I visited the community workshop that teaches digital fabrication to beginners. For their open days they want a cardboard pen plotter with a turntable, so that visitors can watch a computer draw round patterns. They need one machine, and we shouldn't expect more than one a year.

What they ask for:
- It draws with an ordinary hexagonal pencil, 7.6 mm over the corners and 183 mm long, on a loose A4 sheet or on a centred A3 sheet right to its corners. Each pattern is one unbroken line.
- Steps in the line are no coarser than 0.4 mm at the A3 corners, and a circle closes within 1 mm.
- The point goes from the centre to the edge in 15 s or less.
- The pencil keeps marking if the paper's surface rises or falls by 2 mm, and is changed without tools.
- Visitors can see from the front what drives each movement.
- They will bump it. A push of 10 N on the pencil's point must break nothing but the lead.
- It stands on a bench of 1000 x 600 mm, electronics included, under a shelf 350 mm up. One volunteer carries it, so 4 kg at most.
- It runs from 12 V, draws no more than 22 W, and takes its commands from a laptop's USB port.
- It runs four hours at a stretch, in a dry, heated room.
- Material and bought parts should stay under 200 euros. They have no budget for machine-tool components.

On our side: we are a laser-cutting and card-folding shop. The bed takes 600 x 300 mm, and our card comes only as solid sheet. One person will put the machine together by hand.

# The design

**One radius is enough**

Half the diagonal of A3 is √(210² + 148.5²) = 257 mm. Since the table turns the paper, the pencil needs to cover only one radius, from the axis outward. I take a stroke of 265 mm and a disc of 545 mm, which leaves 7.5 mm of rim outside the last line and fits the 600 mm bench.

The pencil can hang from an arm or from a bridge. An arm on a post behind the disc adds its own depth to 545 mm: with a post 68 mm deep that is 613 mm, too much. Beside the disc, the arm is at least 273 mm long, and 10 N at its end puts 2.7 N m into a single card joint. A bridge on two legs avoids both. The legs stand 719 mm apart inside, and the disc passes the right one with 13.5 mm to spare.

The height decides where the pencil goes. Under the beam, the stack would be 80 mm of table, 183 mm of pencil and 142 mm of beam, or 405 mm. So the pencil runs in front of the beam, 48 mm ahead of the screw, and the machine is 310 mm high.

The moving stage needn't span the whole gap. It is 550 mm long, which fits the bed. A honeycomb spacer and a plain box of 154 mm carry the bridge on to the right leg. The legs widen from 68 mm at the beam to 260 mm at the foot.

**A beam of folded card**

Aluminium profile and linear rails would be stiffer, but this budget rules them out. The beam is 3 mm card, cut and scored by laser, folded and glued. Each score leaves 0.6 mm of card, and glue run into it stiffens the fold. The shell has four sections with fingered seams, and two inner walls, 538 mm long, run across those seams. Cross walls divide the beam into two end bays of 54 mm and a middle bay of 418 mm. The front stays open, so that the screw can be seen at work.

Two 3/8 inch aluminium tubes, sawn to length, guide the carriage. They sit 66.5 mm apart. The upper is gripped by the linings, while the lower lies in slots that take up errors of pitch. A carriage of about 2 N on one tube sags it by 2 × 418³ / (48 × 69,000 × 277) = 0.16 mm, which a floating pencil doesn't notice. Four flanged nylon bushings run on the tubes, pressed into doubled card.

For the drive I compare a belt with a screw. A belt needs a tensioned pulley at the far end, in card. A stepper whose shaft is the screw needs only its own four M3 screws. Plain M8 rod has a lead of 1.25 mm, so 265 mm in 15 s means 850 rpm. A four-start Tr8 x 8 screw runs at 25 mm/s with 190 rpm. The motor gives 0.26 N m at 1.3 A; I set it to 0.7 A, for 0.14 N m. With 30% getting through the screw, that is 2π × 0.14 × 0.3 / 0.008 = 33 N, and I count on 30 N. Pencil drag and bushing friction need about 2 N. The screw is 335 mm long, so that all 15 mm of the nut is still on it at the far wall. That wall is the zero of the axis. A plywood block under the top lining ends the stroke 7.5 mm inside the rim.

**Turning a wide, light disc**

On the motor's own shaft, a sixteenth of a step is 0.1125°, or 0.5 mm at the A3 corner: too coarse. Through pulleys of 80 and 160 teeth it is 0.25 mm. Pulleys and flanges are laser-cut acrylic, and the belt is a 1 mm pitch printer belt, 2.5 mm wide. The table motor stands just outside the disc's rim, so its pulley is in view and can be reached.

At 14.8 mm thick, a solid disc of card or plywood weighs about 2.4 kg and a solid base 1.3 kg, which uses up nearly the whole 4 kg. So I make honeycomb: a core cut into 30 mm cells and glued between paper faces. Legs, spacer, base, collar and disc are all built this way. The disc's top face is 1 mm thick, because it has to carry the point between cell walls. The disc is too wide for the bed in one piece. I split it in three, not in halves, which keeps the seams away from the drive at its middle. Their zigzag seams give 2.2 times the glue length of straight ones, and a plywood track under the disc ties the segments together.

A centre bearing alone would let so wide a disc tilt. The track therefore lies on four 625 bearings at 138 mm radius, and the pivot only centres. The rollers stand 35° either side of the pencil's line. With the point at the rim, 1.8 N × (265 − 113) mm = 274 N mm tips the disc, and its own 4.4 N × 113 mm = 497 N mm holds it down.

Pencil drag of about 0.5 N at 265 mm takes 0.13 N m, and bringing the disc up to 60°/s in half a second about 0.04. The motor set to 0.9 A gives 0.42 N m at the table. The belt is 9.5 mm longer than the straight path round both pulleys, and a sliding idler takes that up to about 13 N in each run.

**A pencil that finds the paper**

The line is unbroken, so I leave out a lift. A rubber band over the eraser presses the pencil down through two close guides, and it can follow the surface 8 mm down with four fifths of the band's force, or upward freely. Card would wear at the guides, so holder and guides are 3 mm acrylic.

The pencil comes out upward. With a guide at the height of the carriage that would take 419 mm, and the shelf is at 350 mm. So both guides sit low, on a tongue under the carriage, and the pencil is free at 158.5 + 183 = 342 mm. A plain tongue of that length would let the point give by 0.8 mm under 0.5 N of drag. Two ribs, 8 mm deep and glued to its front, bring that down to about 0.05 mm. A 10 N push on the point loads the lower guide with 16.1 N, and at the ribbed tongue's root it gives 10 × 109 / 174 = 6 MPa, against about 70 MPa for acrylic.

**Wiring, building, mending**

Each motor has its own etched driver board. A ribbon carries 12 V and RS-485 between them, from a small connector board with a 2 A fuse and a switch that cuts both drives (neither is in the model yet). A bought converter plugs into the laptop. Both motors stand still, so no cable moves.

Panels are laminated first. The carriage is built and run onto the screw, this goes into the beam, and the guides are pushed through from the end before spacer and legs close it. On the base go motor, collar, pivot and rollers, then pulley and belt. The disc is pushed onto two dowels and pulls off by hand, so the belt can be changed. Then the bridge is stood over it, and pencil and boards come last. To zero the machine, the carriage goes to the far wall, and the base is slid until the steel plug in the disc's centre lies under the point.

**Against the brief**

- Paper: reach met, 265 mm against 257 mm. Whether a loose sheet stays put under the pencil is to be tested.
- Step: 0.25 mm at the A3 corner by calculation; even microsteps are to be tested.
- Circle closing within 1 mm: to be tested. Play in the pencil's guides alone moves the point by up to 0.3 × (77 + 29) / 48 = 0.7 mm, and the bushings add 0.075 × (192 + 126) / 66.5 = 0.4 mm. That uses up the limit, so the guides first need a closer bore than 7.9 mm.
- Centre to edge: met, 10.6 s at 25 mm/s.
- Following the surface by 2 mm: met, with 8 mm downward and free travel upward. Sharpening slackens the band, to about half its force once 24 mm are gone; then a shorter band goes on.
- Changing the pencil without tools: met. The band is slipped off and the pencil drawn up by hand, which takes 342 mm of height under the 350 mm shelf.
- Drives in view: met, the screw behind the open front and the motor's pulley outside the rim.
- 10 N push: the tongue holds; card joints and holder screws are to be tested. The bridge will probably slide first.
- Space: met, 817 x 545 x 310 mm with the boards beside the left leg.
- Mass: estimated at 2.5 to 2.9 kg, to be weighed.
- Power: met as set, 0.7 A × 12 V = 8.4 W. The 1.8 A × 12 V = 21.6 W at most is an estimate too near 22 W, and the fuse would pass 24 W, so the drivers' currents must be locked as set.
- Commands from a USB port: met, through the converter.
- Four hours' running: to be tested. Both motors run at about half their rated current, so at under a third of their rated heat, because they sit in card.
- Price: not costed; all parts must be priced against the 200 euros before release. Card, a printer belt, a motor with its own screw and one bearing size in six places serve it.

Some weak spots stay open. The beam is glued shut, so a worn nut or a dead stage motor means cutting it open; I have yet to ask the workshop about that. Nothing ties base to bridge, so they are carried one at a time; friction of about 4 N holds the base against 0.5 N of drag, but not against a 10 N bump, so a removable tie is needed. There are no sensors, so a lost step goes unnoticed; a home switch on each axis would show it at the next homing. The sheet isn't clamped; if it creeps, it needs tape. A hand on the disc's front rim can lift it off the rear rollers with about 2 N; a way to hold it down must be worked out.

design.py (build123d, millimetres) builds the pieces and their assembly, and ends with product, the parts list, where each made piece names the folder of its shop programs. Its other words: bodies: what moves as one, the first standing still; joins: how the copies of a body hold; joints: a tree, each at 0 in the pose drawn; flexible: thin and springy; stops: copies that meet at the end of a range; couples: gears, screws, belts and cables; followers: pushed along until they touch; springs: their two ends; cables: drawn only; order: each copy with the way it comes from, and how far; show: about six seconds of the product at work; comes_out: pulls right out; beside: lies by the product; prop: only held or worked on; in_place: wound, tied or threaded where it sits; yearly: how many are made in a year; spec: the ratings, loads, sizes and flows of such a product; drives: what moves each axis; tools: tool points with their payload; unit: two parts of one bought reducer or screw. Part 1 of 2:

FILE: design.py
"""A cardboard polar plotter. A pencil slides along a bridge while a disc turns the paper under it."""
import math

from build123d import *


# ---- Stock
T = 3
FLUTE_PITCH = 8
FLUTE_MOUTH = 6
FLUTE_DEPTH = 1.5
FOLD_R = T  # each fold is scored from outside, and glue is run into the open score; the crease is drawn round
HINGE = 0.6  # what the score leaves of the board
LINER = 0.4  # paper face of the honeycomb board
CORE = 14
BOARD = CORE + 2 * LINER
CELL = 30  # pitch of the inner cells, coarser than in bought board
CELL_WALL = 0.8
CELL_LEAST = 10  # the narrowest cell that the laser cuts
EDGE_PITCH = 7  # open cells along a cut edge
EDGE_MOUTH = 6
EDGE_FLOOR = 4.6
EDGE_DEPTH = 3
EDGE_END = 6  # left plain at a corner
RIM = EDGE_DEPTH + CELL_WALL
ACRYLIC = 3
PLAY = 0.1  # of a tab or a motor in card, which gives
FIT = 0.2  # of a glued tab or shaft in acrylic or plywood
SEAM = 0.2  # glued joint between two panels

# ---- Bridge
TOP_Z = 310
BEAM_H = 142
BEAM_D = 68
BEAM_Z = TOP_Z - BEAM_H / 2
FRONT_Y = -BEAM_D / 2
BACK_Y = BEAM_D / 2
FOOT_W = 260
KNOCKOUT_D = 30
KNOCKOUT_Z = (76, 119)
KNOCKOUT_CUT = 0.6
KNOCKOUT_TIE = 1.5
STAGE_L = 550
STAGE_X0 = BOARD
STAGE_X1 = STAGE_X0 + STAGE_L
STAGE_X = STAGE_X0 + STAGE_L / 2
SHELL_SEAMS = (169, 393)  # from the stage's left end; the blanks fit a bed of 600 x 300
FINGER_W = 4  # of the joints at these seams
FINGER_L = 3
SLIT_AT = 111  # each way from the middle, a fingered slit parts the inner walls' back flaps
SLIT_W = 0.4
WINDOW = (70, 34)  # lightens the inner walls under the linings
WINDOW_AT = (52, 165)
SLOT_L = 395
SLOT_W = 13
SLOT_R = 4
LIP_H = 8
BAY = 54  # clear length of an end bay
CROSS = 2 * T + BAY  # from the stage's end to a cross wall
INSIDE_H = BEAM_H - 6 * T  # shell, tuck and inner wall lie on each other
TUCK = 50
BAY_FLAP = 26
BACK_OPEN_MIDDLE = 34  # back wall left bare between the inner walls' flaps
BACK_OPEN_BAY = 56
CRADLE_FRONT_Y = -27
EXTENSION_L = 154
EXTENSION_X0 = STAGE_X1 + BOARD
RIGHT_LEG_X = EXTENSION_X0 + EXTENSION_L

# ---- Linear axis
AXIS_Y = -5
GUIDE_D = 9.525  # 3/8 inch tube
GUIDE_WALL = 1.2
GUIDE_L = STAGE_L - 1
GUIDE_PITCH = 66.5
GUIDE_SEAT = 9.3  # the two linings grip the upper guide; the other walls let both pass
GUIDE_SLOT = 9.45  # snug on the lower guide, which can still shift up and down
FLOAT = 0.3  # each way: the lower guide and the nut find their own places
BUSH_BORE = 9.6
BUSH_D = 12.7
BUSH_SEAT = BUSH_D - 0.2  # press fit in card
BUSH_L = 6.35  # 1/4 inch
BUSH_FLANGE_D = 17.5
BUSH_FLANGE_T = 1.2
MOTOR_S = 42.3  # NEMA 17
MOTOR_PITCH = 31  # NEMA 17
MOTOR_PILOT = 22  # NEMA 17
MOTOR_PILOT_H = 2
MOTOR_THREAD = 4.5
MOTOR_CORNER = 4
MOTOR_SHAFT_IN = 7
GROMMET = (8, 3, 6)
GROMMET_FROM_REAR = 7
STAGE_MOTOR_L = 34
MOTOR_X = STAGE_X0 + CROSS
SCREW_D = 8  # Tr8 x 8 (P2)
SCREW_L = 335
SCREW_LEAD = 8
SCREW_STARTS = 4
SCREW_CREST = 7.9
SCREW_ROOT = 6
SCREW_PLAIN = 7  # from the motor's face to the thread
SCREW_HOLE = 10
NUT_FLANGE_D = 25.4
NUT_FLANGE_T = 3.8
NUT_BODY_D = 11
NUT_L = 15
NUT_NOSE = 6  # through the carriage's side, level with the heads of its screws
NUT_CIRCLE = 19
NUT_ANGLES = (30, 150, 270)
M3_HOLE = 3.4
FAR_X = STAGE_X1 - CROSS - 2 * T  # the bushings meet the far wall here, which is the zero of the axis
STROKE = 265  # from the middle of the disc to just inside its rim
STOP_W = 25  # a block under the top lining ends the stroke there
STOP_T = 10  # it meets the ear just above its root

# ---- Carriage
CARRIAGE_X = 321
CARRIAGE = 100
FACE_Y = -41
BOX_H = CARRIAGE - 2 * T
BOX_D = 51
BOX_Y = FACE_Y + T
BOX_IN = CARRIAGE / 2 - T  # from the middle to the inside of a side
EAR_W = 20  # rises from the carriage's left side to meet the stop
EAR_H = 10.5
TAB_L = 24
TAB_PITCH = 49
RIB_PITCH = 21
RIB_CLEAR = TAB_PITCH / 2 + TAB_L / 2  # the ribs end here, short of the nut
HOLDER_SCREWS = 80
HOLDER_HOLE = 4.2
HOLDER_PILOT = 2.8
HOLDER_SINK = 8
TONGUE_ROOT = 40
TONGUE_END = 28
TONGUE_L = 88
TONGUE_POINT = 10
EYE_D = 17
EYE_BORE = 7.9  # a running fit on the pencil's corners
EYE_OUT = 9  # from the holder to the pencil's axis
EYE_NECK = 12
EYE_TAB = 8
EYE_FIRST = -82  # from the middle of the carriage; so low that the pencil can be drawn out under the shelf
EYE_PITCH = 48
EYE_Z = [EYE_FIRST - k * EYE_PITCH for k in range(2)]
HOLDER_RIB = (8, 110)  # depth, length
HOLDER_RIB_PITCH = 22  # one each side of the eyes
HOLDER_RIB_AT = -81  # from the middle of the carriage; they reach up past the tongue's root
PENCIL_Y = FACE_Y - ACRYLIC - EYE_OUT
PENCIL_D = 7.6  # over the corners
PENCIL_L = 183
PENCIL_CONE = 17
LEAD_D = 2
LEAD_POINT = 0.5
FERRULE_D = 8.4
FERRULE_L = 13.5
ERASER_D = 6.6
ERASER_OUT = 4.5
ERASER_IN = 5
BAND_T = 1
BAND_W = 1.2
BAND_BITE = 0.3  # it is stretched this far into the eraser

# ---- Turntable
TABLE_X = FAR_X - BUSH_FLANGE_T - CARRIAGE / 2  # the loose base is set with its pivot under the point, the carriage being at its zero
TABLE_Y = PENCIL_Y
DISC_D = 545
DISC_Z = 65  # underside
DISC_FACE = 1  # the top liner bears the point and a hand between the cell walls
DISC_CORE = BOARD - LINER - DISC_FACE
DISC_SEAM = 0.05  # each face stands back so far from a seam; glue fills it flush
DISC_TURN = -11.25
ZIGZAG_IN = 72
ZIGZAG_OUT = 94
ZIGZAG_PITCH = 22
ZIGZAG_TEETH = 22
LAND_D = 60  # solid core round the dowels
PLUG_AF = 7  # steel hexagon, flush in the middle of the disc
BASE_W = 230
BASE_L = 550  # right end
BASE_X0 = 51 - TABLE_X
BASE_Y = -38 - TABLE_Y  # from the pivot to the middle of the base
MOTOR_AT = (153 - TABLE_X, BASE_Y)
COLLAR_D = 100
LEAD_WAY = 9
TABLE_MOTOR_L = 40
TABLE_MOTOR_Z = LINER + TABLE_MOTOR_L  # its face; it stands on the base's bottom liner
MOTOR_SEAT = MOTOR_S + PLAY  # one square socket through collar and base takes torque and belt pull; hot glue fills the play
SOCKET_WALL = 4  # solid core round it
MOTOR_PLATE = 1.5
SHAFT_D = 5  # NEMA 17
SHAFT_FLAT = 4.5
SHAFT_L = 12
BELT_PITCH = 1
BELT_TEETH = 720
BELT_W = 2.5
BELT_BACK = 0.45
BELT_LAND = 0.15  # inside the pitch line
BELT_TOOTH = (0.45, 0.25, 0.35)  # root, tip, height
GROOVE = (0.5, 0.3, 0.4)  # mouth, floor, depth
SMALL_TEETH = 80
LARGE_TEETH = 2 * SMALL_TEETH
SMALL_R = SMALL_TEETH * BELT_PITCH / math.tau
LARGE_R = LARGE_TEETH * BELT_PITCH / math.tau
FLANGE_T = 2
SMALL_FLANGE_D = 30
LARGE_FLANGE_D = 56
HUB_D = 60
HUB_T = 12
HUB_BORE = 14  # rests on the bearing's outer ring, and lets a socket reach the nut
DOWEL_D = 10  # two tie pulley, flanges and hub together, and drive the disc
DOWEL_L = 30
DOWEL_PITCH = 34
DOWEL_END = 1.5
DOWEL_SOCKET = 11  # in the disc's core
DOWEL_BITE = 0.25  # four pointed ribs in each socket are crushed so far, and leave no play
ROLLER = (5, 16, 5, 8.5)  # 625 as pivot, idler and roller: bore, outside, width, inner ring
PIVOT_SEAT = ROLLER[1] + 0.02  # reamed in the large pulley, and cemented; the flanges clear the bearing
FLANGE_BORE = 17
LEAD_IN = 0.4
WASHERS = {3: (3.2, 7, 0.5), 5: (5.3, 10, 1)}  # ISO 7089
LARGE_WASHER = (5.3, 15, 1)  # ISO 7093
SLEEVE = (5.3, 10, 20)  # bore, outside, length
BOLT_D = 5  # DIN 603 M5 x 45
BOLT_L = 45
BOLT_THREAD = 16
BOLT_SHANK = 4.5
BOLT_NECK = 3.5
BOLT_HEAD = (13, 3)
FOOT = (90, 70)  # carries pivot and idler
FOOT_AT = (-25, -10)
FOOT_PLY = 3  # in layers, since the laser cuts no slot so narrow through the whole
FOOT_LAYERS = 3
FOOT_T = FOOT_LAYERS * FOOT_PLY
FOOT_CORNER = 10
IDLER_AT = (-55, 1.5)  # pushed in until each run of the belt pulls with 13 N, and clamped there
IDLER_FROM = -31  # the ends of its slot: the belt goes from 9.5 slack to 6 longer
IDLER_TO = 8
IDLER_R = ROLLER[1] / 2 + BELT_BACK
SLEEVE_Z = BOARD + FOOT_T + LARGE_WASHER[2]
IDLER_Z = SLEEVE_Z + SLEEVE[2]
PIVOT_Z = IDLER_Z + WASHERS[5][2]
PULLEY_Z = PIVOT_Z
FLANGE_Z = (PULLEY_Z - FLANGE_T, PULLEY_Z + ACRYLIC)
HUB_Z = PIVOT_Z + ROLLER[2]
TRACK_R = 138
TRACK_W = 20
TRACK_T = 3
POST_ANGLES = (35, 145, 215, 325)
POST_T = 10
ROLLER_AT = POST_T + WASHERS[5][2]
POST_R = TRACK_R - ROLLER_AT - ROLLER[2] / 2
POST_FOOT = 30
POST_HEAD = 14
POST_TENON = 16
POST_HOLE = 5.3
POST_H = DISC_Z - TRACK_T - ROLLER[1] / 2 - BOARD  # from the base to the roller's axis
POST_LAND = (36, 20)
PAPER = (297, 210, 0.1)  # A4
PAPER_AT = (399, -108)
PAPER_TURN = -46
PAPER_Z = DISC_Z + BOARD
POINT_Z = PAPER_Z + PAPER[2]

# ---- Boards and plugs
PCB_T = 1.6
PCB_CORNER = 1
DRIVER = (46, 64)
DRIVER_HOLE_AT = (-17, 22)
DRIVER_HOLE = 3.2
DRIVER_BUS_AT = (-6, -20)
DRIVER_MOTOR_AT = (2, 26)
TABLE_DRIVER_AT = (56.5, -102)  # it lies flat on the base
STAGE_DRIVER_AT = (-46, -42)
FEED = (30, 54)  # the connector board
FEED_BUS_AT = (0, 19)
FEED_HOST_AT = (10.5, 9)
JACK_AT = (-4, -16.5)
JACK_PEG = (2, 7)  # its diameter, and how far it stands toward the mouth
FEED_AT = (-40, 55)  # beside that driver, on a short ribbon
PIN_PITCH = 2.54
PIN = 0.64
SOCKET = PIN - 0.04  # the contact springs over the pin
PIN_L = 6
HEADER_H = 2.5
BUS_PLUG = (15, 6, 13.5)
WIRE_PLUG = (10.8, 5, 13)
PLUG_KEY = 2  # from the pins to the plug's back; turned round, it meets the header's wall
WIRE_D = 1.2
SLEEVE_D = 4
CONVERTER = (18, 40, 9)
CONVERTER_AT = (-14, 108)
USB_A = (12, 12, 4.5)  # USB type A plug

UP = (Align.CENTER, Align.CENTER, Align.MIN)
DOWN = (Align.CENTER, Align.CENTER, Align.MAX)


# ================================================================ Honeycomb board
def plate(outline, thickness):
    with BuildPart() as part:
        extrude(outline, amount=thickness, dir=(0, 0, 1))
    return part.part


def inset(outline, by):
    with BuildSketch() as inner:
        add(outline)
        offset(amount=-by, kind=Kind.INTERSECTION)
    return inner.sketch


def inner_cells(room):
    """Hexagonal cells, cut off at the rim of the room. One that is left too narrow to cut opens into its neighbour."""
    box, rim, room = room.bounding_box(), Curve(room.edges()), room.face()
    with BuildSketch() as hexagon:
        RegularPolygon((CELL - CELL_WALL) / 2, 6, major_radius=False)
    with BuildSketch() as party_wall:
        Rectangle(CELL_WALL, (CELL - CELL_WALL) / math.sqrt(3))
    wide, narrow = [], []
    for spot in HexLocations(CELL / 2, int(box.size.X / CELL / math.cos(math.pi / 6)) + 3, int(box.size.Y / CELL) + 3):
        middle = box.center() + spot.position
        whole = Pos(middle) * hexagon.face()
        if rim.distance_to(middle) > CELL / math.sqrt(3):
            wide += [(middle, [whole])] * room.is_inside(middle)
        elif cut := whole & room:
            cell = cut.faces().sort_by(SortBy.AREA)[-1]
            fits = cell.is_inside(cell.center()) and cell.outer_wire().distance_to(cell.center()) > CELL_LEAST / 2
            (wide if fits else narrow).append((middle, [cell]))
    for middle, (cell,) in narrow:
        other, parts = min(wide, key=lambda neighbour: (neighbour[0] - cell.center()).length)
        if (other - middle).length < CELL + PLAY:
            wall = Plane((middle + other) / 2, other - middle, (0, 0, 1)) * party_wall.face()
            parts += [cell, *gap.faces()] if (gap := wall & room) else []
    return [(parts[0].fuse(*parts[1:]) if parts[1:] else parts[0]).faces().sort_by(SortBy.AREA)[-1] for _, parts in wide]


def edge_cells(edges):
    """The row of cells that a cut lays open along these edges."""
    places = []
    for edge in edges:
        count = int((edge.length - 2 * EDGE_END) / EDGE_PITCH)
        for k in range(count):
            along = 0.5 + (k - (count - 1) / 2) * EDGE_PITCH / edge.length
            way = edge.tangent_at(along)
            places.append(Location(edge.position_at(along), math.degrees(math.atan2(way.Y, way.X))))
    mouth, floor = EDGE_MOUTH / 2, EDGE_FLOOR / 2
    with BuildSketch() as cells:
        with Locations(*places):
            Polygon((-floor, -EDGE_DEPTH), (floor, -EDGE_DEPTH), (mouth, 0), (floor, EDGE_DEPTH), (-floor, EDGE_DEPTH), (-mouth, 0), align=None)
    return cells.faces()


def honeycomb(outline, room, cut_edges, thickness=CORE):
    with BuildPart() as core:
        extrude(outline.cut(*inner_cells(room), *edge_cells(cut_edges)), amount=thickness, dir=(0, 0, 1), clean=False)
    return core.part


def round_edges(outline, diameter):
    return [edge for edge in outline.edges().filter_by(GeomType.CIRCLE) if abs(2 * edge.radius - diameter) < PLAY]


# ================================================================ Legs and extension
def leg_outline():
    knee = TOP_Z - BEAM_H
    with BuildSketch() as leg:
        Polygon((-FOOT_W / 2, 0), (FOOT_W / 2, 0), (BACK_Y, knee), (BACK_Y, TOP_Z), (FRONT_Y, TOP_Z), (FRONT_Y, knee), align=None)
    return leg.sketch


def make_leg_core():
    outline = leg_outline()
    return honeycomb(outline, inset(outline, RIM), outline.edges())


def make_leg_liner():
    return plate(leg_outline(), LINER)


def make_leg_scored_liner():
    with BuildPart() as liner:
        extrude(leg_outline(), amount=LINER, dir=(0, 0, 1))
        with BuildSketch():  # two knock-outs, each hanging on two ties
            with Locations(*[(0, z) for z in KNOCKOUT_Z]):
                Circle(KNOCKOUT_D / 2)
                Circle(KNOCKOUT_D / 2 - KNOCKOUT_CUT, mode=Mode.SUBTRACT)
                Rectangle(2 * KNOCKOUT_D, KNOCKOUT_TIE, mode=Mode.SUBTRACT)
        extrude(amount=LINER, mode=Mode.SUBTRACT)
    return liner.part


def panel_outline(width):
    with BuildSketch() as panel:
        Rectangle(width, BEAM_H)
    return panel.sketch


def make_spacer_core():
    outline = panel_outline(BEAM_D)
    return honeycomb(outline, inset(outline, RIM), outline.edges())


def make_spacer_liner():
    return plate(panel_outline(BEAM_D), LINER)


def flutes(length):
    """The open flutes along an edge that lies on the x axis."""
    with BuildSketch() as notches:
        with GridLocations(FLUTE_PITCH, 0, int(length / FLUTE_PITCH), 1):
            Polygon((-FLUTE_MOUTH / 2, 0), (0, -FLUTE_DEPTH), (FLUTE_MOUTH / 2, 0), (0, FLUTE_DEPTH), align=None)
    return notches.sketch


def make_extension_panel():
    with BuildPart() as panel:
        extrude(panel_outline(EXTENSION_L), amount=T)
        extrude(Pos(0, BEAM_H / 2) * flutes(EXTENSION_L - 2 * T), amount=T, mode=Mode.SUBTRACT)
    return panel.part


def make_extension_end():
    return plate(panel_outline(BEAM_D - 2 * T), T)


# ================================================================ Linear stage
def folded(span, flap, y0, y1, start=None):
    """A web on XY, span wide, with a flap folded up at each side. With start, the web begins at that x and has only its +x flap."""
    half = span / 2
    with BuildPart() as fold:
        with BuildSketch(Plane.XZ.offset(-y1)):
            with BuildSketch() as outside:
                Rectangle(span, flap, align=(Align.CENTER, Align.MIN))
                fillet(outside.vertices().group_by(Axis.Y)[0], FOLD_R + T)
            with BuildSketch(mode=Mode.SUBTRACT) as inside:
                with Locations((0, T)):
                    Rectangle(span - 2 * T, flap, align=(Align.CENTER, Align.MIN))
                fillet(inside.vertices().group_by(Axis.Y)[0], FOLD_R)
            if start is not None:
                with Locations((start, 0)):
                    Rectangle(half - start, flap, align=(Align.MIN, Align.MIN), mode=Mode.INTERSECT)
        extrude(amount=y1 - y0, dir=(0, -1, 0))
    return fold.part


NOTCHED, FINGERED = (FINGER_L - SEAM) / 2, (FINGER_L + SEAM) / 2  # the end sections reach past a seam; the middle one ends short of it, and has the fingers
SECTIONS = [(0, SHELL_SEAMS[0] + NOTCHED), (SHELL_SEAMS[0] + FINGERED, SHELL_SEAMS[1] - FINGERED), (SHELL_SEAMS[1] - NOTCHED, STAGE_L)]
SECTION_L = [end - start for start, end in SECTIONS]
SECTION_X = [STAGE_X0 + (start + end) / 2 for start, end in SECTIONS]


def fingers(more, *sides):
    """A cut across the shell's fingers, along its back and along these flaps."""
    bend = FOLD_R + T
    steps = [bend + (2 * k + 1.5) * FINGER_W for k in range(int((BEAM_D - T - bend) / FINGER_W / 2))]
    with BuildSketch(Plane.XZ) as cut:
        with Locations(*[(side * (BEAM_H / 2 - step), T / 2) for side in sides for step in steps]):
            Rectangle(FINGER_W + more, T)
        with Locations(*[(side * (BEAM_H - T) / 2, step) for side in sides for step in steps]):
            Rectangle(T, FINGER_W + more)
    return cut.sketch


def shell_end(section):
    half = SECTION_L[section] / 2
    with BuildPart() as shell:
        add(folded(BEAM_H, BEAM_D - T, -half, half))
        with BuildSketch():
            with Locations((0, STAGE_X - SECTION_X[section])):
                RectangleRounded(SLOT_W, SLOT_L, SLOT_R)
        extrude(amount=T, mode=Mode.SUBTRACT)
        extrude(Pos(Y=(1 - section) * half) * fingers(SEAM, -1, 1), amount=FINGER_L, both=True, mode=Mode.SUBTRACT)
    return shell.part


def make_shell_left():
    return shell_end(0)


def make_shell_right():
    return shell_end(2)


def make_shell_middle():
    half = SECTION_L[1] / 2
    with BuildPart() as shell:
        add(folded(BEAM_H, BEAM_D - T, -half, half, start=SLOT_W / 2))
        extrude(fingers(-SEAM, 1), amount=half + FINGER_L, both=True)
    return shell.part


def lip(section):
    length = SECTION_L[section]
    with BuildPart() as strip:
        with BuildSketch():
            Rectangle(length, LIP_H)
            if section == 1:
                with Locations((0, LIP_H / 2)):
                    Rectangle(length + 2 * FINGER_L, (LIP_H - SEAM) / 2, align=(Align.CENTER, Align.MAX))
            else:
                with Locations(((1 - section) * length / 2, LIP_H / 2)):
                    Rectangle(2 * FINGER_L, LIP_H + SEAM, mode=Mode.SUBTRACT)
        extrude(amount=T)
    return strip.part


def make_lip_left():
    return lip(0)


def make_lip_middle():
    return lip(1)


def make_lip_right():
    return lip(2)


def make_inner_wall():
    half, edge = STAGE_L / 2 - 2 * T, BACK_OPEN_MIDDLE / 2
    count = int((INSIDE_H / 2 - FOLD_R - edge) / FINGER_W)
    with BuildPart() as wall:
        add(folded(INSIDE_H + 2 * T, BEAM_D - 2 * T, -half, half, start=edge))
        with BuildSketch():  # the back flap is shorter in the end bays, and folds in three lengths
            with Locations((0, half), (0, -half)):
                Rectangle(BACK_OPEN_BAY, 2 * (BAY + 2 * T))
            with Locations((edge, -SLIT_AT), (edge, SLIT_AT)):
                with Locations(*[((k + 0.5) * FINGER_W, (-1) ** k * FINGER_L / 2) for k in range(count)]):
                    Rectangle(FINGER_W + SLIT_W, SLIT_W)
                with Locations(*[(k * FINGER_W, 0) for k in range(1, count)]):
                    Rectangle(SLIT_W, FINGER_L)
        extrude(amount=T, mode=Mode.SUBTRACT)
        with BuildSketch(Plane.YZ.offset(INSIDE_H / 2)):
            with Locations(*[(side * at, (BEAM_D - T) / 2) for side in (-1, 1) for at in WINDOW_AT]):
                RectangleRounded(*WINDOW, SLOT_R)
        extrude(amount=T, mode=Mode.SUBTRACT)
    return wall.part


def guide_holes(down=0):
    """down: the side of the lower guide in a wall that grips; there a slot takes up any error of pitch."""
    with BuildSketch() as holes:
        if down:
            with Locations((-down * GUIDE_PITCH / 2, AXIS_Y)):
                Circle(GUIDE_SEAT / 2)
            with Locations((down * GUIDE_PITCH / 2, AXIS_Y)):
                SlotOverall(GUIDE_D + 2 * FLOAT, GUIDE_SLOT)
        else:
            with Locations((-GUIDE_PITCH / 2, AXIS_Y), (GUIDE_PITCH / 2, AXIS_Y)):
                Circle(GUIDE_D / 2 + FLOAT)
    return holes.sketch


def make_end_wall():
    with BuildPart() as wall:
        add(folded(BEAM_H - 2 * T, TUCK, FRONT_Y + T, BACK_Y - T - FOLD_R))
        with BuildSketch():  # tongues to the front and to the back wall
            with Locations((0, -T / 2)):
                Rectangle(INSIDE_H - 2 * T, BEAM_D - T)
        extrude(amount=T)
        extrude(guide_holes(), amount=T, mode=Mode.SUBTRACT)
    return wall.part


def cross_wall(flap, centre_hole=0, motor_holes=False, down=0):
    """A wall across the stage, with flaps that are glued to top and bottom."""
    bend = FOLD_R + T
    with BuildPart() as wall:
        add(folded(INSIDE_H, flap, FRONT_Y, BACK_Y - 2 * T - FOLD_R))
        with BuildSketch():  # tongues to the inner walls' flaps and, between these, to the back wall
            Rectangle(INSIDE_H - 6 * T, BACK_Y - 2 * T, align=(Align.CENTER, Align.MIN))
            Rectangle(BACK_OPEN_BAY - 2 * PLAY, BACK_Y - T, align=(Align.CENTER, Align.MIN))
        extrude(amount=T)
        extrude(guide_holes(down), amount=T, mode=Mode.SUBTRACT)
        extrude(Pos(0, FRONT_Y) * flutes(INSIDE_H - 2 * bend), amount=T, mode=Mode.SUBTRACT)
        extrude(Plane((0, FRONT_Y, (bend + flap) / 2), (0, 0, 1), (1, 0, 0)) * flutes(flap - bend), amount=INSIDE_H / 2, both=True, mode=Mode.SUBTRACT)
        with Locations((0, AXIS_Y, T)):
            if centre_hole:
                Hole(centre_hole / 2, T)
            if motor_holes:
                with GridLocations(MOTOR_PITCH, MOTOR_PITCH, 2, 2):
                    Hole(M3_HOLE / 2, T)
    return wall.part


LINING_FLAP = STAGE_L / 2 - CROSS - T - SEAM / 2


def make_bay_wall():
    return cross_wall(BAY_FLAP)


def make_pierced_bay_wall():
    return cross_wall(BAY_FLAP, SCREW_HOLE)


def make_motor_wall():
    return cross_wall(BAY_FLAP, MOTOR_PILOT + PLAY, motor_holes=True)


def make_motor_lining():
    return cross_wall(LINING_FLAP, SCREW_HOLE, motor_holes=True, down=1)


def make_far_lining():
    return cross_wall(LINING_FLAP, down=-1)


def make_motor_cradle():
    return folded(MOTOR_S + PLAY + 2 * T, BACK_Y - T - CRADLE_FRONT_Y, -BAY / 2, BAY / 2)


def make_cradle_doubler():
    """The second layer over the motor."""
    with BuildPart() as doubler:
        Box(BAY, BACK_Y - 2 * T - FOLD_R - CRADLE_FRONT_Y, T, align=(Align.MAX, Align.MIN, Align.MIN))
    return doubler.part


STOP_X = TABLE_X - STROKE - CARRIAGE / 2


def make_stop_block():
    """Meets the carriage's ear before the point reaches the rim of the disc"""
    with BuildPart() as block:
        Box(STOP_X - MOTOR_X - 2 * T - FOLD_R, STOP_W, STOP_T, align=(Align.MAX, Align.MAX, Align.MIN))
    return block.part


def make_guide():
    with BuildPart() as guide:
        Cylinder(GUIDE_D / 2, GUIDE_L, align=UP)
        Cylinder(GUIDE_D / 2 - GUIDE_WALL, GUIDE_L, align=UP, mode=Mode.SUBTRACT)
    return guide.part


# ================================================================ Carriage and pencil holder
def tab_slots():
    """For the tabs of the two ribs and of the wrap."""
    with BuildSketch() as slots:
        for pitch in (RIB_PITCH, BOX_H - T):
            with GridLocations(TAB_PITCH, pitch, 2, 2):
                Rectangle(TAB_L + PLAY, T + PLAY)
    return slots.sketch


def make_carriage_face():
    with BuildPart() as face:
        Box(CARRIAGE, CARRIAGE, T, align=UP)
        extrude(tab_slots(), amount=T, mode=Mode.SUBTRACT)
        with GridLocations(HOLDER_SCREWS, HOLDER_SCREWS, 2, 2):
            Hole(HOLDER_PILOT / 2)
    return face.part


def make_carriage_box():
    axis = AXIS_Y - BOX_Y
    with BuildPart() as box:
        add(folded(CARRIAGE, BOX_D, -BOX_H / 2, BOX_H / 2))
        with Locations((-BOX_IN, -BOX_H / 2, BOX_D)):
            Box(T, EAR_H, EAR_W, align=Align.MAX)
        extrude(tab_slots(), amount=T, mode=Mode.SUBTRACT)
        with GridLocations(HOLDER_SCREWS, HOLDER_SCREWS, 2, 2):
            Hole(HOLDER_PILOT / 2)
        with BuildSketch(Plane.YZ):  # bushings and screw, through both sides
            with Locations((-GUIDE_PITCH / 2, axis), (GUIDE_PITCH / 2, axis)):
                Circle(BUSH_SEAT / 2)
            with Locations((0, axis)):
                Circle(SCREW_HOLE / 2)
        extrude(amount=CARRIAGE / 2, both=True, mode=Mode.SUBTRACT)
        with BuildSketch(Plane.YZ):  # the nut and its screws, on the motor's side
            with Locations((0, axis)):
                Circle(NUT_BODY_D / 2 + FLOAT)
                with PolarLocations(NUT_CIRCLE / 2, len(NUT_ANGLES), NUT_ANGLES[0]):
                    Circle(M3_HOLE / 2)
        extrude(amount=-CARRIAGE / 2, mode=Mode.SUBTRACT)
    return box.part


def make_carriage_wrap():
    """Top, back and bottom of the carriage."""
    deep = BOX_D - T
    with BuildPart() as wrap:
        add(folded(BOX_H, deep, -BOX_IN, BOX_IN))
        chamfer(wrap.edges().filter_by(Axis.X).group_by(Axis.Z)[-1], FOLD_R)
        with Locations((0, 0, deep)):
            with GridLocations(BOX_H - T, TAB_PITCH, 2, 2):
                Box(T, TAB_L, 2 * T, align=UP)
    return wrap.part


def make_bush_plate():
    """Doubles a side of the carriage under the bushings"""
    front, back = BOX_Y + T + FOLD_R - AXIS_Y, BOX_Y + BOX_D - T - AXIS_Y
    with BuildPart() as doubler:
        with BuildSketch() as outline:
            with Locations((0, front)):
                Rectangle(BOX_H - 2 * T, back - front, align=(Align.CENTER, Align.MIN))
            chamfer(outline.vertices().group_by(Axis.Y)[-1], FOLD_R)
        extrude(amount=T)
        Hole(NUT_FLANGE_D / 2 + FLOAT)
        with GridLocations(GUIDE_PITCH, 0, 2, 1):
            Hole(BUSH_SEAT / 2)
    return doubler.part


def make_carriage_rib():
    with BuildPart() as rib:
        with BuildSketch():
            with Locations((-RIB_CLEAR, 0)):
                Rectangle(RIB_CLEAR + BOX_IN - T, BOX_D - 2 * T, align=(Align.MIN, Align.MIN))
            with GridLocations(TAB_PITCH, 0, 2, 1):
                Rectangle(TAB_L, 2 * T, align=(Align.CENTER, Align.MAX))
        extrude(amount=T)
    return rib.part


def make_holder():
    root, end = -CARRIAGE / 2, -CARRIAGE / 2 - TONGUE_L
    with BuildPart() as holder:
        with BuildSketch():
            Rectangle(CARRIAGE, CARRIAGE)
            Polygon((-TONGUE_ROOT / 2, root), (-TONGUE_END / 2, end), (0, end - TONGUE_POINT), (TONGUE_END / 2, end), (TONGUE_ROOT / 2, root), align=None)
            with Locations(*[(0, z) for z in EYE_Z]):
                Rectangle(EYE_TAB + FIT, ACRYLIC + FIT, mode=Mode.SUBTRACT)
        extrude(amount=ACRYLIC)
        with Locations((0, 0, ACRYLIC)):
            with GridLocations(HOLDER_SCREWS, HOLDER_SCREWS, 2, 2):
                CounterSinkHole(HOLDER_HOLE / 2, HOLDER_SINK / 2, counter_sink_angle=90)
    return holder.part


def make_holder_rib():
    """Two of them keep the tongue from bending under the pencil's drag"""
    with BuildPart() as rib:
        Box(*HOLDER_RIB, ACRYLIC, align=(Align.MIN, Align.CENTER, Align.CENTER))
    return rib.part


def make_pencil_eye():
    """The pencil's axis is its origin."""
    with BuildPart() as ring:
        with BuildSketch():
            Rectangle(EYE_NECK, EYE_OUT, align=(Align.CENTER, Align.MIN))
            Rectangle(EYE_TAB, EYE_OUT + ACRYLIC, align=(Align.CENTER, Align.MIN))
            Circle(EYE_D / 2)
            Circle(EYE_BORE / 2, mode=Mode.SUBTRACT)
        extrude(amount=ACRYLIC)
    return ring.part


WOOD_L = PENCIL_L - ERASER_OUT - ERASER_IN
FERRULE_Z = PENCIL_L - ERASER_OUT - FERRULE_L


def sharpened():
    """What the sharpener leaves."""
    with BuildPart() as room:
        Cone(LEAD_POINT / 2, PENCIL_D / 2 + PLAY, PENCIL_CONE, align=UP)
        with Locations((0, 0, PENCIL_CONE)):
            Cylinder(PENCIL_D / 2 + PLAY, PENCIL_L, align=UP)
    return room.part


def make_pencil_wood():
    with BuildPart() as wood:
        with BuildSketch():
            RegularPolygon(PENCIL_D / 2, 6)
            Circle(LEAD_D / 2, mode=Mode.SUBTRACT)
        extrude(amount=WOOD_L)
        add(sharpened(), mode=Mode.INTERSECT)
    return wood.part


def make_pencil_lead():
    with BuildPart() as lead:
        Cylinder(LEAD_D / 2, WOOD_L, align=UP)
        add(sharpened(), mode=Mode.INTERSECT)
    return lead.part


def make_pencil_ferrule():
    with BuildPart() as ferrule:
        with Locations((0, 0, FERRULE_Z)):
            Cylinder(FERRULE_D / 2, FERRULE_L, align=UP)
            Cylinder(ERASER_D / 2, FERRULE_L, align=UP, mode=Mode.SUBTRACT)
        with BuildSketch():
            RegularPolygon(PENCIL_D / 2, 6)
        extrude(amount=WOOD_L, mode=Mode.SUBTRACT)
        with Locations(*[(0, 0, FERRULE_Z + FERRULE_L * share) for share in (0.2, 0.35, 0.65, 0.8)]):  # rolled grooves
            Torus(FERRULE_D / 2 + 0.2, 0.35, mode=Mode.SUBTRACT)
    return ferrule.part


def make_pencil_eraser():
    with BuildPart() as eraser:
        with Locations((0, 0, WOOD_L)):
            Cylinder(ERASER_D / 2, ERASER_IN + ERASER_OUT, align=UP)
        fillet(eraser.edges().group_by(Axis.Z)[-1], ERASER_D / 4)
    return eraser.part


BAND_TOP = PENCIL_L - BAND_BITE
BAND_KNEE = BEAM_Z + EYE_Z[0] + ACRYLIC - POINT_Z
BAND_FOOT = BEAM_Z + EYE_Z[0] - ACRYLIC / 2 - POINT_Z
BAND_Y = math.sqrt(EYE_D**2 - EYE_NECK**2) / 2 + BAND_W / 2  # in the corners between ring and neck


def make_rubber_band():
    """As stretched: over the eraser, down beside the neck of the upper eye, and under it, clear of the pencil's barrel."""
    neck, head, brow = EYE_NECK / 2, ERASER_D / 2 + 0.3, PENCIL_L - ERASER_OUT / 2
    half = [(neck, BAND_FOOT), (neck, BAND_KNEE), (FERRULE_D / 2 + 0.1, brow - ERASER_OUT / 2), (head, brow + 1), (head - 1.4, BAND_TOP)]
    middle = [(BAND_Y, BAND_FOOT - 2 * BAND_T), (BAND_Y, BAND_KNEE), (0, brow), (0, PENCIL_L + 2 * BAND_T)]
    with BuildPart() as band:
        with BuildSketch(Plane.XZ):
            with BuildSketch(mode=Mode.PRIVATE) as inside:
                Polygon(*half, *[(-x, z) for x, z in half[::-1]], align=None)
            offset(inside.sketch, amount=BAND_T)
            add(inside.sketch, mode=Mode.SUBTRACT)
        extrude(amount=2 * EYE_OUT, both=True)
        with BuildSketch(Plane.YZ):
            Polygon(*[(y + BAND_W / 2, z) for y, z in middle], *[(y - BAND_W / 2, z) for y, z in middle[::-1]], align=None)
        extrude(amount=EYE_D, both=True, mode=Mode.INTERSECT)
    return band.part


# ================================================================ Base and turntable
def plug_hole():
    with BuildSketch() as hole:
        RegularPolygon((PLUG_AF + PLAY) / 2, 6, major_radius=False)
    return hole.sketch


def dowel_holes(diameter, bore=0):
    with BuildSketch() as holes:
        with GridLocations(DOWEL_PITCH, 0, 2, 1):
            Circle(diameter / 2)
        if bore:
            Circle(bore / 2)
    return holes.sketch


def dowel_sockets():
    with BuildSketch() as sockets:
        add(dowel_holes(DOWEL_SOCKET))
        with GridLocations(DOWEL_PITCH, 0, 2, 1):
            with PolarLocations(DOWEL_D / 2 - DOWEL_BITE, 4):
                Rectangle(DOWEL_D / 2, DOWEL_D / 2, rotation=-45, align=Align.MIN, mode=Mode.SUBTRACT)
    return sockets.sketch


def idler_slot(width):
    with BuildSketch() as slot:
        with Locations((IDLER_AT[0], (IDLER_FROM + IDLER_TO) / 2)):
            Rectangle(width, IDLER_TO - IDLER_FROM + width)
    return slot.sketch


def shaft_hole():
    with BuildSketch() as hole:
        Circle((SHAFT_D + FIT) / 2)
        with Locations((0, SHAFT_FLAT - SHAFT_D / 2 + FIT / 2)):
            Rectangle(2 * SHAFT_D, SHAFT_D, align=(Align.CENTER, Align.MIN), mode=Mode.SUBTRACT)
    return hole.sketch


def motor_cutout(lead_way, more=0):
    """The motor's socket, and the way out for its lead toward -x."""
    with BuildSketch() as cutout:
        Rectangle(MOTOR_SEAT + 2 * more, MOTOR_SEAT + 2 * more)
        if lead_way:
            Rectangle(lead_way + more, LEAD_WAY + 2 * more, align=(Align.MAX, Align.CENTER))
    return cutout.sketch


def base_plan():
    with BuildSketch() as plan:
        with Locations((BASE_X0, BASE_Y)):
            Rectangle(BASE_L, BASE_W, align=(Align.MIN, Align.CENTER))
    return plan.sketch


def base_less(plan, wall, round_posts):
    """The heads of the two bolts lie in pockets, which locate the foot."""
    pocket = BOLT_HEAD[0] + FIT + 2 * wall
    with BuildSketch() as base:
        add(plan)
        with Locations(MOTOR_AT):
            add(motor_cutout(COLLAR_D / 2 - 1, wall), mode=Mode.SUBTRACT)
        Circle(pocket / 2, mode=Mode.SUBTRACT)
        add(idler_slot(pocket), mode=Mode.SUBTRACT)
        with Locations(*[Rot(Z=angle) * Pos(POST_R + POST_T / 2, 0) for angle in POST_ANGLES]):
            Rectangle(round_posts[1], round_posts[0], mode=Mode.SUBTRACT)
    return base.sketch


def base_outline():
    return base_less(base_plan(), 0, (POST_TENON + FIT, POST_T + FIT))


def make_base_core():
    return honeycomb(base_outline(), base_less(inset(base_plan(), RIM), SOCKET_WALL, POST_LAND), base_plan().edges())


def make_base_top_liner():
    return plate(base_outline(), LINER)


def make_base_bottom_liner():
    return plate(base_plan(), LINER)


def collar_outline(lead_way, rim=0, more=0):
    with BuildSketch() as collar:
        Circle(COLLAR_D / 2 - rim)
        add(motor_cutout(lead_way, more), mode=Mode.SUBTRACT)
    return collar.sketch


def collar_rim():
    gap = math.degrees(math.asin(LEAD_WAY / COLLAR_D))
    with BuildLine() as rim:
        CenterArc((0, 0), COLLAR_D / 2, gap - 180, 360 - 2 * gap)
    return rim.edges()


def make_collar_core():
    return honeycomb(collar_outline(COLLAR_D), collar_outline(COLLAR_D, RIM, SOCKET_WALL), collar_rim())


def make_collar_top_liner():
    return plate(collar_outline(0), LINER)


def make_collar_bottom_liner():
    return plate(collar_outline(COLLAR_D), LINER)


def make_foot():
    """The square necks of the bolts can't turn in it, so both nuts are worked from above"""
    with BuildPart() as foot:
        with BuildSketch():
            with Locations(FOOT_AT):
                RectangleRounded(*FOOT, FOOT_CORNER)
            Rectangle(BOLT_D + FIT, BOLT_D + FIT, mode=Mode.SUBTRACT)
            add(idler_slot(BOLT_D + 2 * FIT), mode=Mode.SUBTRACT)
        extrude(amount=FOOT_PLY)
    return foot.part


def beyond_seam(shift):
    """All that lies beyond the zigzag seam on the +y side, with the seam moved out by shift."""
    zigzag = [((k - ZIGZAG_TEETH) * ZIGZAG_PITCH / 2, (ZIGZAG_IN if k % 2 else ZIGZAG_OUT) + shift) for k in range(2 * ZIGZAG_TEETH + 1)]
    with BuildSketch() as side:
        Polygon((-DISC_D, ZIGZAG_OUT + shift), *zigzag, (DISC_D, ZIGZAG_OUT + shift), (DISC_D, DISC_D), (-DISC_D, DISC_D), align=None)
    return side.sketch


def disc_side(rim=0, seam=0):
    with BuildSketch() as side:
        Circle(DISC_D / 2 - rim)
        add(beyond_seam(seam), mode=Mode.INTERSECT)
    return side.sketch


def disc_middle(rim=0, seam=0, eye=0):
    with BuildSketch() as middle:
        Circle(DISC_D / 2 - rim)
        with PolarLocations(0, 2):
            add(beyond_seam(-seam), mode=Mode.SUBTRACT)
        if eye:
            Circle(eye / 2, mode=Mode.SUBTRACT)
        else:
            add(plug_hole(), mode=Mode.SUBTRACT)
    return middle.sketch


def make_disc_side_core():
    outline = disc_side()
    return honeycomb(outline, disc_side(RIM, 2 * CELL_WALL), round_edges(outline, DISC_D), DISC_CORE)


def make_disc_side_liner():
    return plate(disc_side(seam=DISC_SEAM), LINER)


def make_disc_side_face():
    return plate(disc_side(seam=DISC_SEAM), DISC_FACE)


def make_disc_middle_core():
    """It is a push fit on the dowels, and slides down them until the track lies on the rollers."""
    outline = disc_middle(eye=CELL_LEAST) - dowel_sockets()
    return honeycomb(outline, disc_middle(RIM, 2 * CELL_WALL, LAND_D), round_edges(outline, DISC_D), DISC_CORE)


def make_disc_middle_liner():
    return plate(disc_middle(seam=DISC_SEAM) - dowel_holes(DOWEL_D + FIT), LINER)


def make_disc_middle_face():
    return plate(disc_middle(seam=DISC_SEAM), DISC_FACE)


def make_centre_plug():
    """Marks the axis of the table, and bears the point there."""
    with BuildPart() as plug:
        with BuildSketch():
            RegularPolygon(PLUG_AF / 2, 6, major_radius=False)
        extrude(amount=BOARD)
    return plug.part


def keyed_disc(diameter, thickness, hole):
    with BuildPart() as disc:
        Cylinder(diameter / 2, thickness, align=UP)
        extrude(hole, amount=thickness, mode=Mode.SUBTRACT)
    return disc.part


def pulley(teeth, hole):
    radius = teeth * BELT_PITCH / math.tau - BELT_LAND
    mouth, floor, depth = GROOVE
    with BuildSketch() as toothed:
        Circle(radius)
        with PolarLocations(radius, teeth):
            Polygon((-depth, -floor / 2), (0, -mouth / 2), (0, mouth / 2), (-depth, floor / 2), align=None, mode=Mode.SUBTRACT)
        add(hole, mode=Mode.SUBTRACT)
    return plate(toothed.sketch, ACRYLIC)


def make_small_pulley():
    return pulley(SMALL_TEETH, shaft_hole())


def make_large_pulley(seat=PIVOT_SEAT):
    return pulley(LARGE_TEETH, dowel_holes(DOWEL_D + PLAY, seat))


def make_small_flange():
    return keyed_disc(SMALL_FLANGE_D, FLANGE_T, shaft_hole())


def make_large_flange():
    return keyed_disc(LARGE_FLANGE_D, FLANGE_T, dowel_holes(DOWEL_D + PLAY, FLANGE_BORE))


def make_hub():
    return keyed_disc(HUB_D, HUB_T, dowel_holes(DOWEL_D + PLAY, HUB_BORE))


def make_track():
    """Keeps the rollers off the disc's paper face, and ties its three segments together"""
    with BuildPart() as track:
        Cylinder(TRACK_R + TRACK_W / 2, TRACK_T, align=UP)
        Hole(TRACK_R - TRACK_W / 2)
    return track.part


def make_roller_post():
    """Carries one of the four rollers, which alone set the disc's height and tilt"""
    with BuildPart() as post:
        with BuildSketch():
            Polygon((-POST_FOOT / 2, 0), (POST_FOOT / 2, 0), (POST_HEAD / 2, POST_H), (-POST_HEAD / 2, POST_H), align=None)
            Rectangle(POST_TENON, BOARD - 1, align=(Align.CENTER, Align.MAX))
            with Locations((0, POST_H)):
                Circle(POST_HEAD / 2)
                Circle(POST_HOLE / 2, mode=Mode.SUBTRACT)
        extrude(amount=POST_T)
    return post.part


# ================================================================ Circuit boards
def pcb(size):
    with BuildSketch() as board:
        RectangleRounded(*size, PCB_CORNER)
    return board.sketch


def make_driver_board():
    with BuildPart() as board:
        extrude(pcb(DRIVER), amount=PCB_T)
        with Locations(DRIVER_HOLE_AT):
            Hole(DRIVER_HOLE / 2)
    return board.part


def make_connector_board():
    with BuildPart() as board:
        extrude(pcb(FEED), amount=PCB_T)
        with Locations((JACK_AT[0], JACK_AT[1] - JACK_PEG[1])):
            Hole(JACK_PEG[0] / 2)
    return board.part


# ================================================================ Bought parts
def motor_block(top, bottom, shaft):
    """A length of a NEMA 17 stepper, whose face lies on z = 0."""
    with BuildPart() as block:
        with Locations((0, 0, top)):
            Box(MOTOR_S, MOTOR_S, top - bottom, align=DOWN)
        chamfer(block.edges().filter_by(Axis.Z), MOTOR_CORNER)
        if top == 0:
            Cylinder(MOTOR_PILOT / 2, MOTOR_PILOT_H, align=UP)
        if bottom < -MOTOR_PLATE:
            with Locations((0, -MOTOR_S / 2, bottom + GROMMET_FROM_REAR)):
                Box(*GROMMET)
        Hole(shaft / 2 + PLAY, MOTOR_SHAFT_IN + PLAY)
        Cylinder(shaft / 2 + PLAY, MOTOR_PILOT_H, align=UP, mode=Mode.SUBTRACT)
        with GridLocations(MOTOR_PITCH, MOTOR_PITCH, 2, 2):
            Hole(1.5, MOTOR_THREAD)
    return block.part


def make_stage_motor():
    return motor_block(0, -STAGE_MOTOR_L, SCREW_D)


def thread_section():
    """Across the four starts of the Tr8 x 8 thread: crest, flank, root, flank."""
    pitch = 360 / SCREW_STARTS
    flank = pitch * (SCREW_CREST - SCREW_ROOT) / 2 * math.tan(math.radians(15)) / (SCREW_LEAD / SCREW_STARTS)
    land = pitch / 2 - flank
    with BuildSketch() as section:
        with BuildLine():
            arcs = [CenterArc((0, 0), (SCREW_ROOT if k % 2 else SCREW_CREST) / 2, k * pitch / 2, land) for k in range(2 * SCREW_STARTS)]
            for before, after in zip(arcs, arcs[1:] + arcs[:1]):
                Line(before @ 1, after @ 0)
        make_face()
    return section.face()

def make_lead_screw():
    turns = (SCREW_L - SCREW_PLAIN) // SCREW_LEAD
    turn = Solid.extrude_linear_with_rotation(thread_section(), (0, 0, 0), (0, 0, SCREW_LEAD), 360)
    ends = turn.faces().filter_by(GeomType.PLANE).sort_by(Axis.Z)
    flanks = [Pos(Z=k * SCREW_LEAD) * face for k in range(turns) for face in turn.faces() - ends]
    with BuildPart() as screw:
        with Locations((0, 0, SCREW_PLAIN)):
            Cylinder(SCREW_D / 2, SCREW_PLAIN + MOTOR_SHAFT_IN, align=DOWN)
            add(Solid(Shell([ends[0], *flanks, Pos(Z=(turns - 1) * SCREW_LEAD) * ends[1]])), clean=False)
    return screw.part


def make_lead_nut():
    with BuildPart() as nut:
        Cylinder(NUT_FLANGE_D / 2, NUT_FLANGE_T, align=UP)
        with Locations((0, 0, -NUT_NOSE)):
            Cylinder(NUT_BODY_D / 2, NUT_L, align=UP)
        chamfer(nut.edges().group_by(Axis.Z)[0], LEAD_IN)
        Hole(SCREW_D / 2 + 0.05)
        with PolarLocations(NUT_CIRCLE / 2, len(NUT_ANGLES), NUT_ANGLES[0]):
            Hole(M3_HOLE / 2)
    return nut.part


def make_table_motor():
    return motor_block(-MOTOR_PLATE, -TABLE_MOTOR_L, SHAFT_D)


def make_table_motor_face():
    return motor_block(0, -MOTOR_PLATE, SHAFT_D)


def make_table_motor_shaft():
    with BuildPart() as shaft:
        with Locations((0, 0, -MOTOR_SHAFT_IN)):
            Cylinder(SHAFT_D / 2, SHAFT_L + MOTOR_SHAFT_IN, align=UP)
        chamfer(shaft.edges().group_by(Axis.Z)[-1], 0.3)
        with Locations((0, SHAFT_FLAT - SHAFT_D / 2, FLANGE_Z[0] - TABLE_MOTOR_Z)):  # the pulley stops on the end of the flat
            Box(SHAFT_D, SHAFT_D, SHAFT_L, align=(Align.CENTER, Align.MIN, Align.MIN), mode=Mode.SUBTRACT)
    return shaft.part


def belt_legs():
    """The pitch line from the far side of the large pulley, round the small one and over the idler, which bears on the belt's back.
    Each leg is an arc and the run after it: centre, radius, first heading, length of the arc, length of the run."""
    wheels = [(Vector(0, 0), LARGE_R), (Vector(MOTOR_AT), SMALL_R), (Vector(IDLER_AT), -IDLER_R), (Vector(0, 0), LARGE_R)]
    legs, heading = [], math.pi / 2
    for (centre, radius), (other, other_radius) in zip(wheels, wheels[1:]):
        way, step = other - centre, other_radius - radius
        leaves = math.atan2(way.Y, way.X) - math.asin(step / way.length)
        legs.append((centre, radius, heading, radius * (leaves - heading) % (abs(radius) * math.tau), math.sqrt(way.length**2 - step**2)))
        heading = leaves
    return [*legs, (*wheels[0], heading, LARGE_R * ((math.pi / 2 - heading) % math.tau), 0)]


BELT_LEGS = belt_legs()
BELT_STEP = sum(arc + run for *_, arc, run in BELT_LEGS) / BELT_TEETH  # its pitch as stretched


def on_leg(leg, along, out):
    centre, radius, heading, arc, _ = leg
    heading += min(along, arc) / radius
    ahead = Vector(math.cos(heading), math.sin(heading))
    return centre + Vector(ahead.Y, -ahead.X) * (radius + out) + ahead * max(along - arc, 0)


def on_belt(along, out):
    """The point so far along the pitch line, and so far outside it."""
    for leg in BELT_LEGS[:-1]:
        if along < leg[3] + leg[4]:
            return on_leg(leg, along, out)
        along -= leg[3] + leg[4]
    return on_leg(BELT_LEGS[-1], along, out)


def make_belt():
    root, tip, height = BELT_TOOTH
    tooth = [(-root / 2, -BELT_LAND), (-tip / 2, -BELT_LAND - height), (tip / 2, -BELT_LAND - height), (root / 2, -BELT_LAND)]
    with BuildPart() as belt:
        with BuildSketch():
            with BuildLine():
                for leg in BELT_LEGS:
                    *_, arc, run = leg
                    ThreePointArc(*[on_leg(leg, share * arc, BELT_BACK) for share in (0, 0.5, 1)])
                    if run:
                        Line(on_leg(leg, arc, BELT_BACK), on_leg(leg, arc + run, BELT_BACK))
            make_face()
            add(Face(Wire.make_polygon([on_belt(k * BELT_STEP + u, out) for k in range(BELT_TEETH) for u, out in tooth])), mode=Mode.SUBTRACT)
        extrude(amount=BELT_W)
    return belt.part


def ring(bore, outside, width):
    with BuildPart() as part:
        Cylinder(outside / 2, width, align=UP)
        Hole(bore / 2)
    return part.part


def make_inner_ring(bearing):
    return ring(bearing[0], bearing[3], bearing[2])


def make_outer_ring(bearing):
    bore, outside, width, inner = bearing
    with BuildPart() as outer:
        add(ring(inner + 0.1, outside, width))
        with Locations((0, 0, 0), (0, 0, width)):  # the shields lie back
            Cylinder((outside + bore - inner) / 2 + 0.4, 0.6, mode=Mode.SUBTRACT)
    return outer.part


def make_bushing():
    with BuildPart() as bush:
        Cylinder(BUSH_D / 2, BUSH_L, align=UP)
        chamfer(bush.edges().group_by(Axis.Z)[-1], LEAD_IN)
        Cylinder(BUSH_FLANGE_D / 2, BUSH_FLANGE_T, align=DOWN)
        Hole(BUSH_BORE / 2)
    return bush.part


def cross_recess(size):
    with BuildPart() as recess:
        Box(size, size / 5, size / 2, align=DOWN)
        Box(size / 5, size, size / 2, align=DOWN)
        Cone(size / 5, size / 2, size / 2, align=DOWN, mode=Mode.INTERSECT)
    return recess.part


def make_cap_screw(d, length, head, key):
    with BuildPart() as screw:
        Cylinder(head / 2, d, align=UP)
        chamfer(screw.edges().group_by(Axis.Z)[-1], d / 12)
        Cylinder(d / 2, length, align=DOWN)
        chamfer(screw.edges().group_by(Axis.Z)[0], d / 8)
        with BuildSketch(Plane.XY.offset(d)):
            RegularPolygon(key / 2, 6, major_radius=False)
        extrude(amount=-0.55 * d, mode=Mode.SUBTRACT)
    return screw.part


def make_pan_screw(d=3, length=12, head=5.6, high=2.4):
    with BuildPart() as screw:
        Cylinder(head / 2, high, align=UP)
        fillet(screw.edges().group_by(Axis.Z)[-1], high / 2)
        Cylinder(d / 2, length, align=DOWN)
        chamfer(screw.edges().group_by(Axis.Z)[0], d / 8)
        with Locations((0, 0, high)):
            add(cross_recess(d), mode=Mode.SUBTRACT)
    return screw.part


def make_wood_screw(d=4, length=12):
    with BuildPart() as screw:
        with BuildSketch(Plane.XZ):
            Polygon((0, 0), (0, -length), (0.15, -length), (d / 2, 1.2 * d - length), (d / 2, -d / 2), (d, 0), align=None)
        revolve(axis=Axis.Z)
        add(cross_recess(d), mode=Mode.SUBTRACT)
    return screw.part


def make_lock_nut(d, flats, hexagon, high):
    with BuildPart() as nut:
        with BuildSketch():
            RegularPolygon(flats / 2, 6, major_radius=False)
        extrude(amount=hexagon)
        with Locations((0, 0, hexagon)):
            Cone(0.47 * flats, 0.4 * flats, high - hexagon, align=UP)
        Hole(d / 2)
    return nut.part


def make_carriage_bolt():
    head, high = BOLT_HEAD
    dome = (head**2 / 4 + high**2) / (2 * high)
    with BuildPart() as bolt:
        with Locations((0, 0, high - dome)):
            Sphere(dome)
        split(bisect_by=Plane.XY, keep=Keep.TOP)
        Box(BOLT_D, BOLT_D, BOLT_NECK, align=DOWN)
        Cylinder(BOLT_SHANK / 2, BOLT_L - BOLT_THREAD, align=DOWN)
        with Locations((0, 0, -BOLT_L)):
            Cylinder(BOLT_D / 2, BOLT_THREAD, align=UP)
        chamfer(bolt.edges().sort_by(Axis.Z)[0], LEAD_IN)
    return bolt.part


def make_dowel():
    with BuildPart() as dowel:
        Cylinder(DOWEL_D / 2, DOWEL_L, align=UP)
        chamfer(dowel.edges().filter_by(GeomType.CIRCLE), DOWEL_END)
    return dowel.part


def make_header(rows):
    """Four pins a row, on 2.54 mm pitch."""
    with BuildPart() as header:
        Box(4 * PIN_PITCH, rows * PIN_PITCH, HEADER_H, align=UP)
        with GridLocations(PIN_PITCH, PIN_PITCH, 4, rows):
            Box(PIN, PIN, HEADER_H + PIN_L, align=UP)
    return header.part


def make_keyed_header():
    with BuildPart() as header:
        add(make_header(1))
        with Locations((0, -PLUG_KEY - 1, 0)):  # the wall that keys the plug
            Box(4 * PIN_PITCH, PLUG_KEY, HEADER_H, align=(Align.CENTER, Align.MIN, Align.MIN))
            Box(3 * PIN_PITCH, 1 - PLAY, HEADER_H + PIN_L + 2, align=(Align.CENTER, Align.MIN, Align.MIN))
    return header.part


def plug(size, rows, back):
    with BuildPart() as housing:
        with Locations((0, -back)):
            Box(*size, align=(Align.CENTER, Align.MIN, Align.MIN))
        chamfer(housing.edges().filter_by(Axis.Y).group_by(Axis.Z)[-1], 0.8)
        with GridLocations(PIN_PITCH, PIN_PITCH, 4, rows):
            Box(SOCKET, SOCKET, PIN_L + 0.5, align=UP, mode=Mode.SUBTRACT)
    return housing.part


def make_bus_plug():
    with BuildPart() as housing:
        add(plug(BUS_PLUG, 2, BUS_PLUG[1] / 2))
        with Locations((0, 0, BUS_PLUG[2] - 3)):  # under the strain relief
            Box(4 * PIN_PITCH + 0.6, BUS_PLUG[1], 1.4, mode=Mode.SUBTRACT)
    return housing.part


def make_wire_plug():
    return plug(WIRE_PLUG, 1, PLUG_KEY)


def make_usb_converter():
    """The laptop's end of the bus lead, with the RS-485 converter in its grip"""
    with BuildPart() as converter:
        Box(*CONVERTER, align=(Align.CENTER, Align.MIN, Align.MIN))
        fillet(converter.edges().filter_by(Axis.Y), CONVERTER[2] / 4)
        with Locations((0, CONVERTER[1], CONVERTER[2] / 2)):
            Box(*USB_A, align=(Align.CENTER, Align.MIN, Align.CENTER))
            Box(USB_A[0] - 0.6, USB_A[1], USB_A[2] / 2 - 0.3, align=(Align.CENTER, Align.MIN, Align.MIN), mode=Mode.SUBTRACT)
    return converter.part


def make_paper():
    with BuildPart() as paper:
        Box(*PAPER, align=UP)
    return paper.part


# ================================================================ Places
def facing(origin, z_dir, x_dir):
    return Plane(origin, x_dir, z_dir).location


def across(x, way, y=0, z=BEAM_Z):
    """Across the stage at x, with the piece's z along way * x and its y kept."""
    return facing((x, y, z), (way, 0, 0), (0, 0, -way))


def from_back(x, y, down=1):
    """Against a back wall at y, with the piece's z toward the front."""
    return facing((x, y, BEAM_Z), (0, -1, 0), (0, 0, -down))


def frontal(x, y, z=BEAM_Z):
    return facing((x, y, z), (0, -1, 0), (1, 0, 0))


def sideways(x, z=0):
    return facing((x, 0, z), (1, 0, 0), (0, 1, 0))


FACES = (0, LINER + CORE)  # the two liners of a honeycomb panel
LEG_X = (0, RIGHT_LEG_X)
LIP_Z = [BEAM_Z + side * (INSIDE_H + LIP_H) / 2 for side in (1, -1)]
GUIDE_Z = [BEAM_Z + side * GUIDE_PITCH / 2 for side in (1, -1)]
MOTOR_SCREWS = [across(MOTOR_X + 2 * T, 1, AXIS_Y + y * MOTOR_PITCH / 2, BEAM_Z + z * MOTOR_PITCH / 2) for y in (-1, 1) for z in (-1, 1)]
NUT = across(CARRIAGE_X - BOX_IN, 1, AXIS_Y)
NUT_SCREWS = [NUT * Rot(Z=angle) * Pos(NUT_CIRCLE / 2, 0) * Rot(Z=90) for angle in NUT_ANGLES]
PENCIL = Pos(CARRIAGE_X, PENCIL_Y, POINT_Z)
TABLE = Pos(TABLE_X, TABLE_Y)
DISC = TABLE * Rot(Z=DISC_TURN)
PIVOT_AND_IDLER = [TABLE, TABLE * Pos(*IDLER_AT)]
COLLAR = TABLE * Pos(*MOTOR_AT)
MESHING_TOOTH = on_belt(BELT_TEETH // 2 * BELT_STEP, 0) - Vector(MOTOR_AT)
MOTOR_PULLEY = COLLAR * Rot(Z=math.degrees(math.atan2(MESHING_TOOTH.Y, MESHING_TOOTH.X)))
TABLE_MOTOR = COLLAR * Pos(Z=TABLE_MOTOR_Z) * Rot(Z=-90)
POSTS = [TABLE * Rot(Z=angle) * sideways(POST_R, BOARD) for angle in POST_ANGLES]
ROLLER_AXES = [post * Pos(0, POST_H) for post in POSTS]
FLIP = Rot(X=180)
DRIVERS = [Pos(*TABLE_DRIVER_AT, BOARD), Pos(*STAGE_DRIVER_AT) * Rot(Z=180)]
FEED_BOARD = Pos(*FEED_AT) * Rot(Z=180)
BUS_HEADERS = [board * Pos(*DRIVER_BUS_AT, PCB_T) for board in DRIVERS] + [FEED_BOARD * Pos(*FEED_BUS_AT, PCB_T)]
MOTOR_HEADERS = [board * Pos(*DRIVER_MOTOR_AT, PCB_T) for board in DRIVERS]
HOST_HEADER = FEED_BOARD * Pos(*FEED_HOST_AT, PCB_T) * Rot(Z=90)
PLUGGED = Pos(Z=HEADER_H)

if __name__ == "__main__":
    leg_core, leg_liner, leg_scored_liner = make_leg_core(), make_leg_liner(), make_leg_scored_liner()
    spacer_liner, extension_panel, extension_end = make_spacer_liner(), make_extension_panel(), make_extension_end()
    shell_middle, inner_wall, end_wall, bay_wall = make_shell_middle(), make_inner_wall(), make_end_wall(), make_bay_wall()
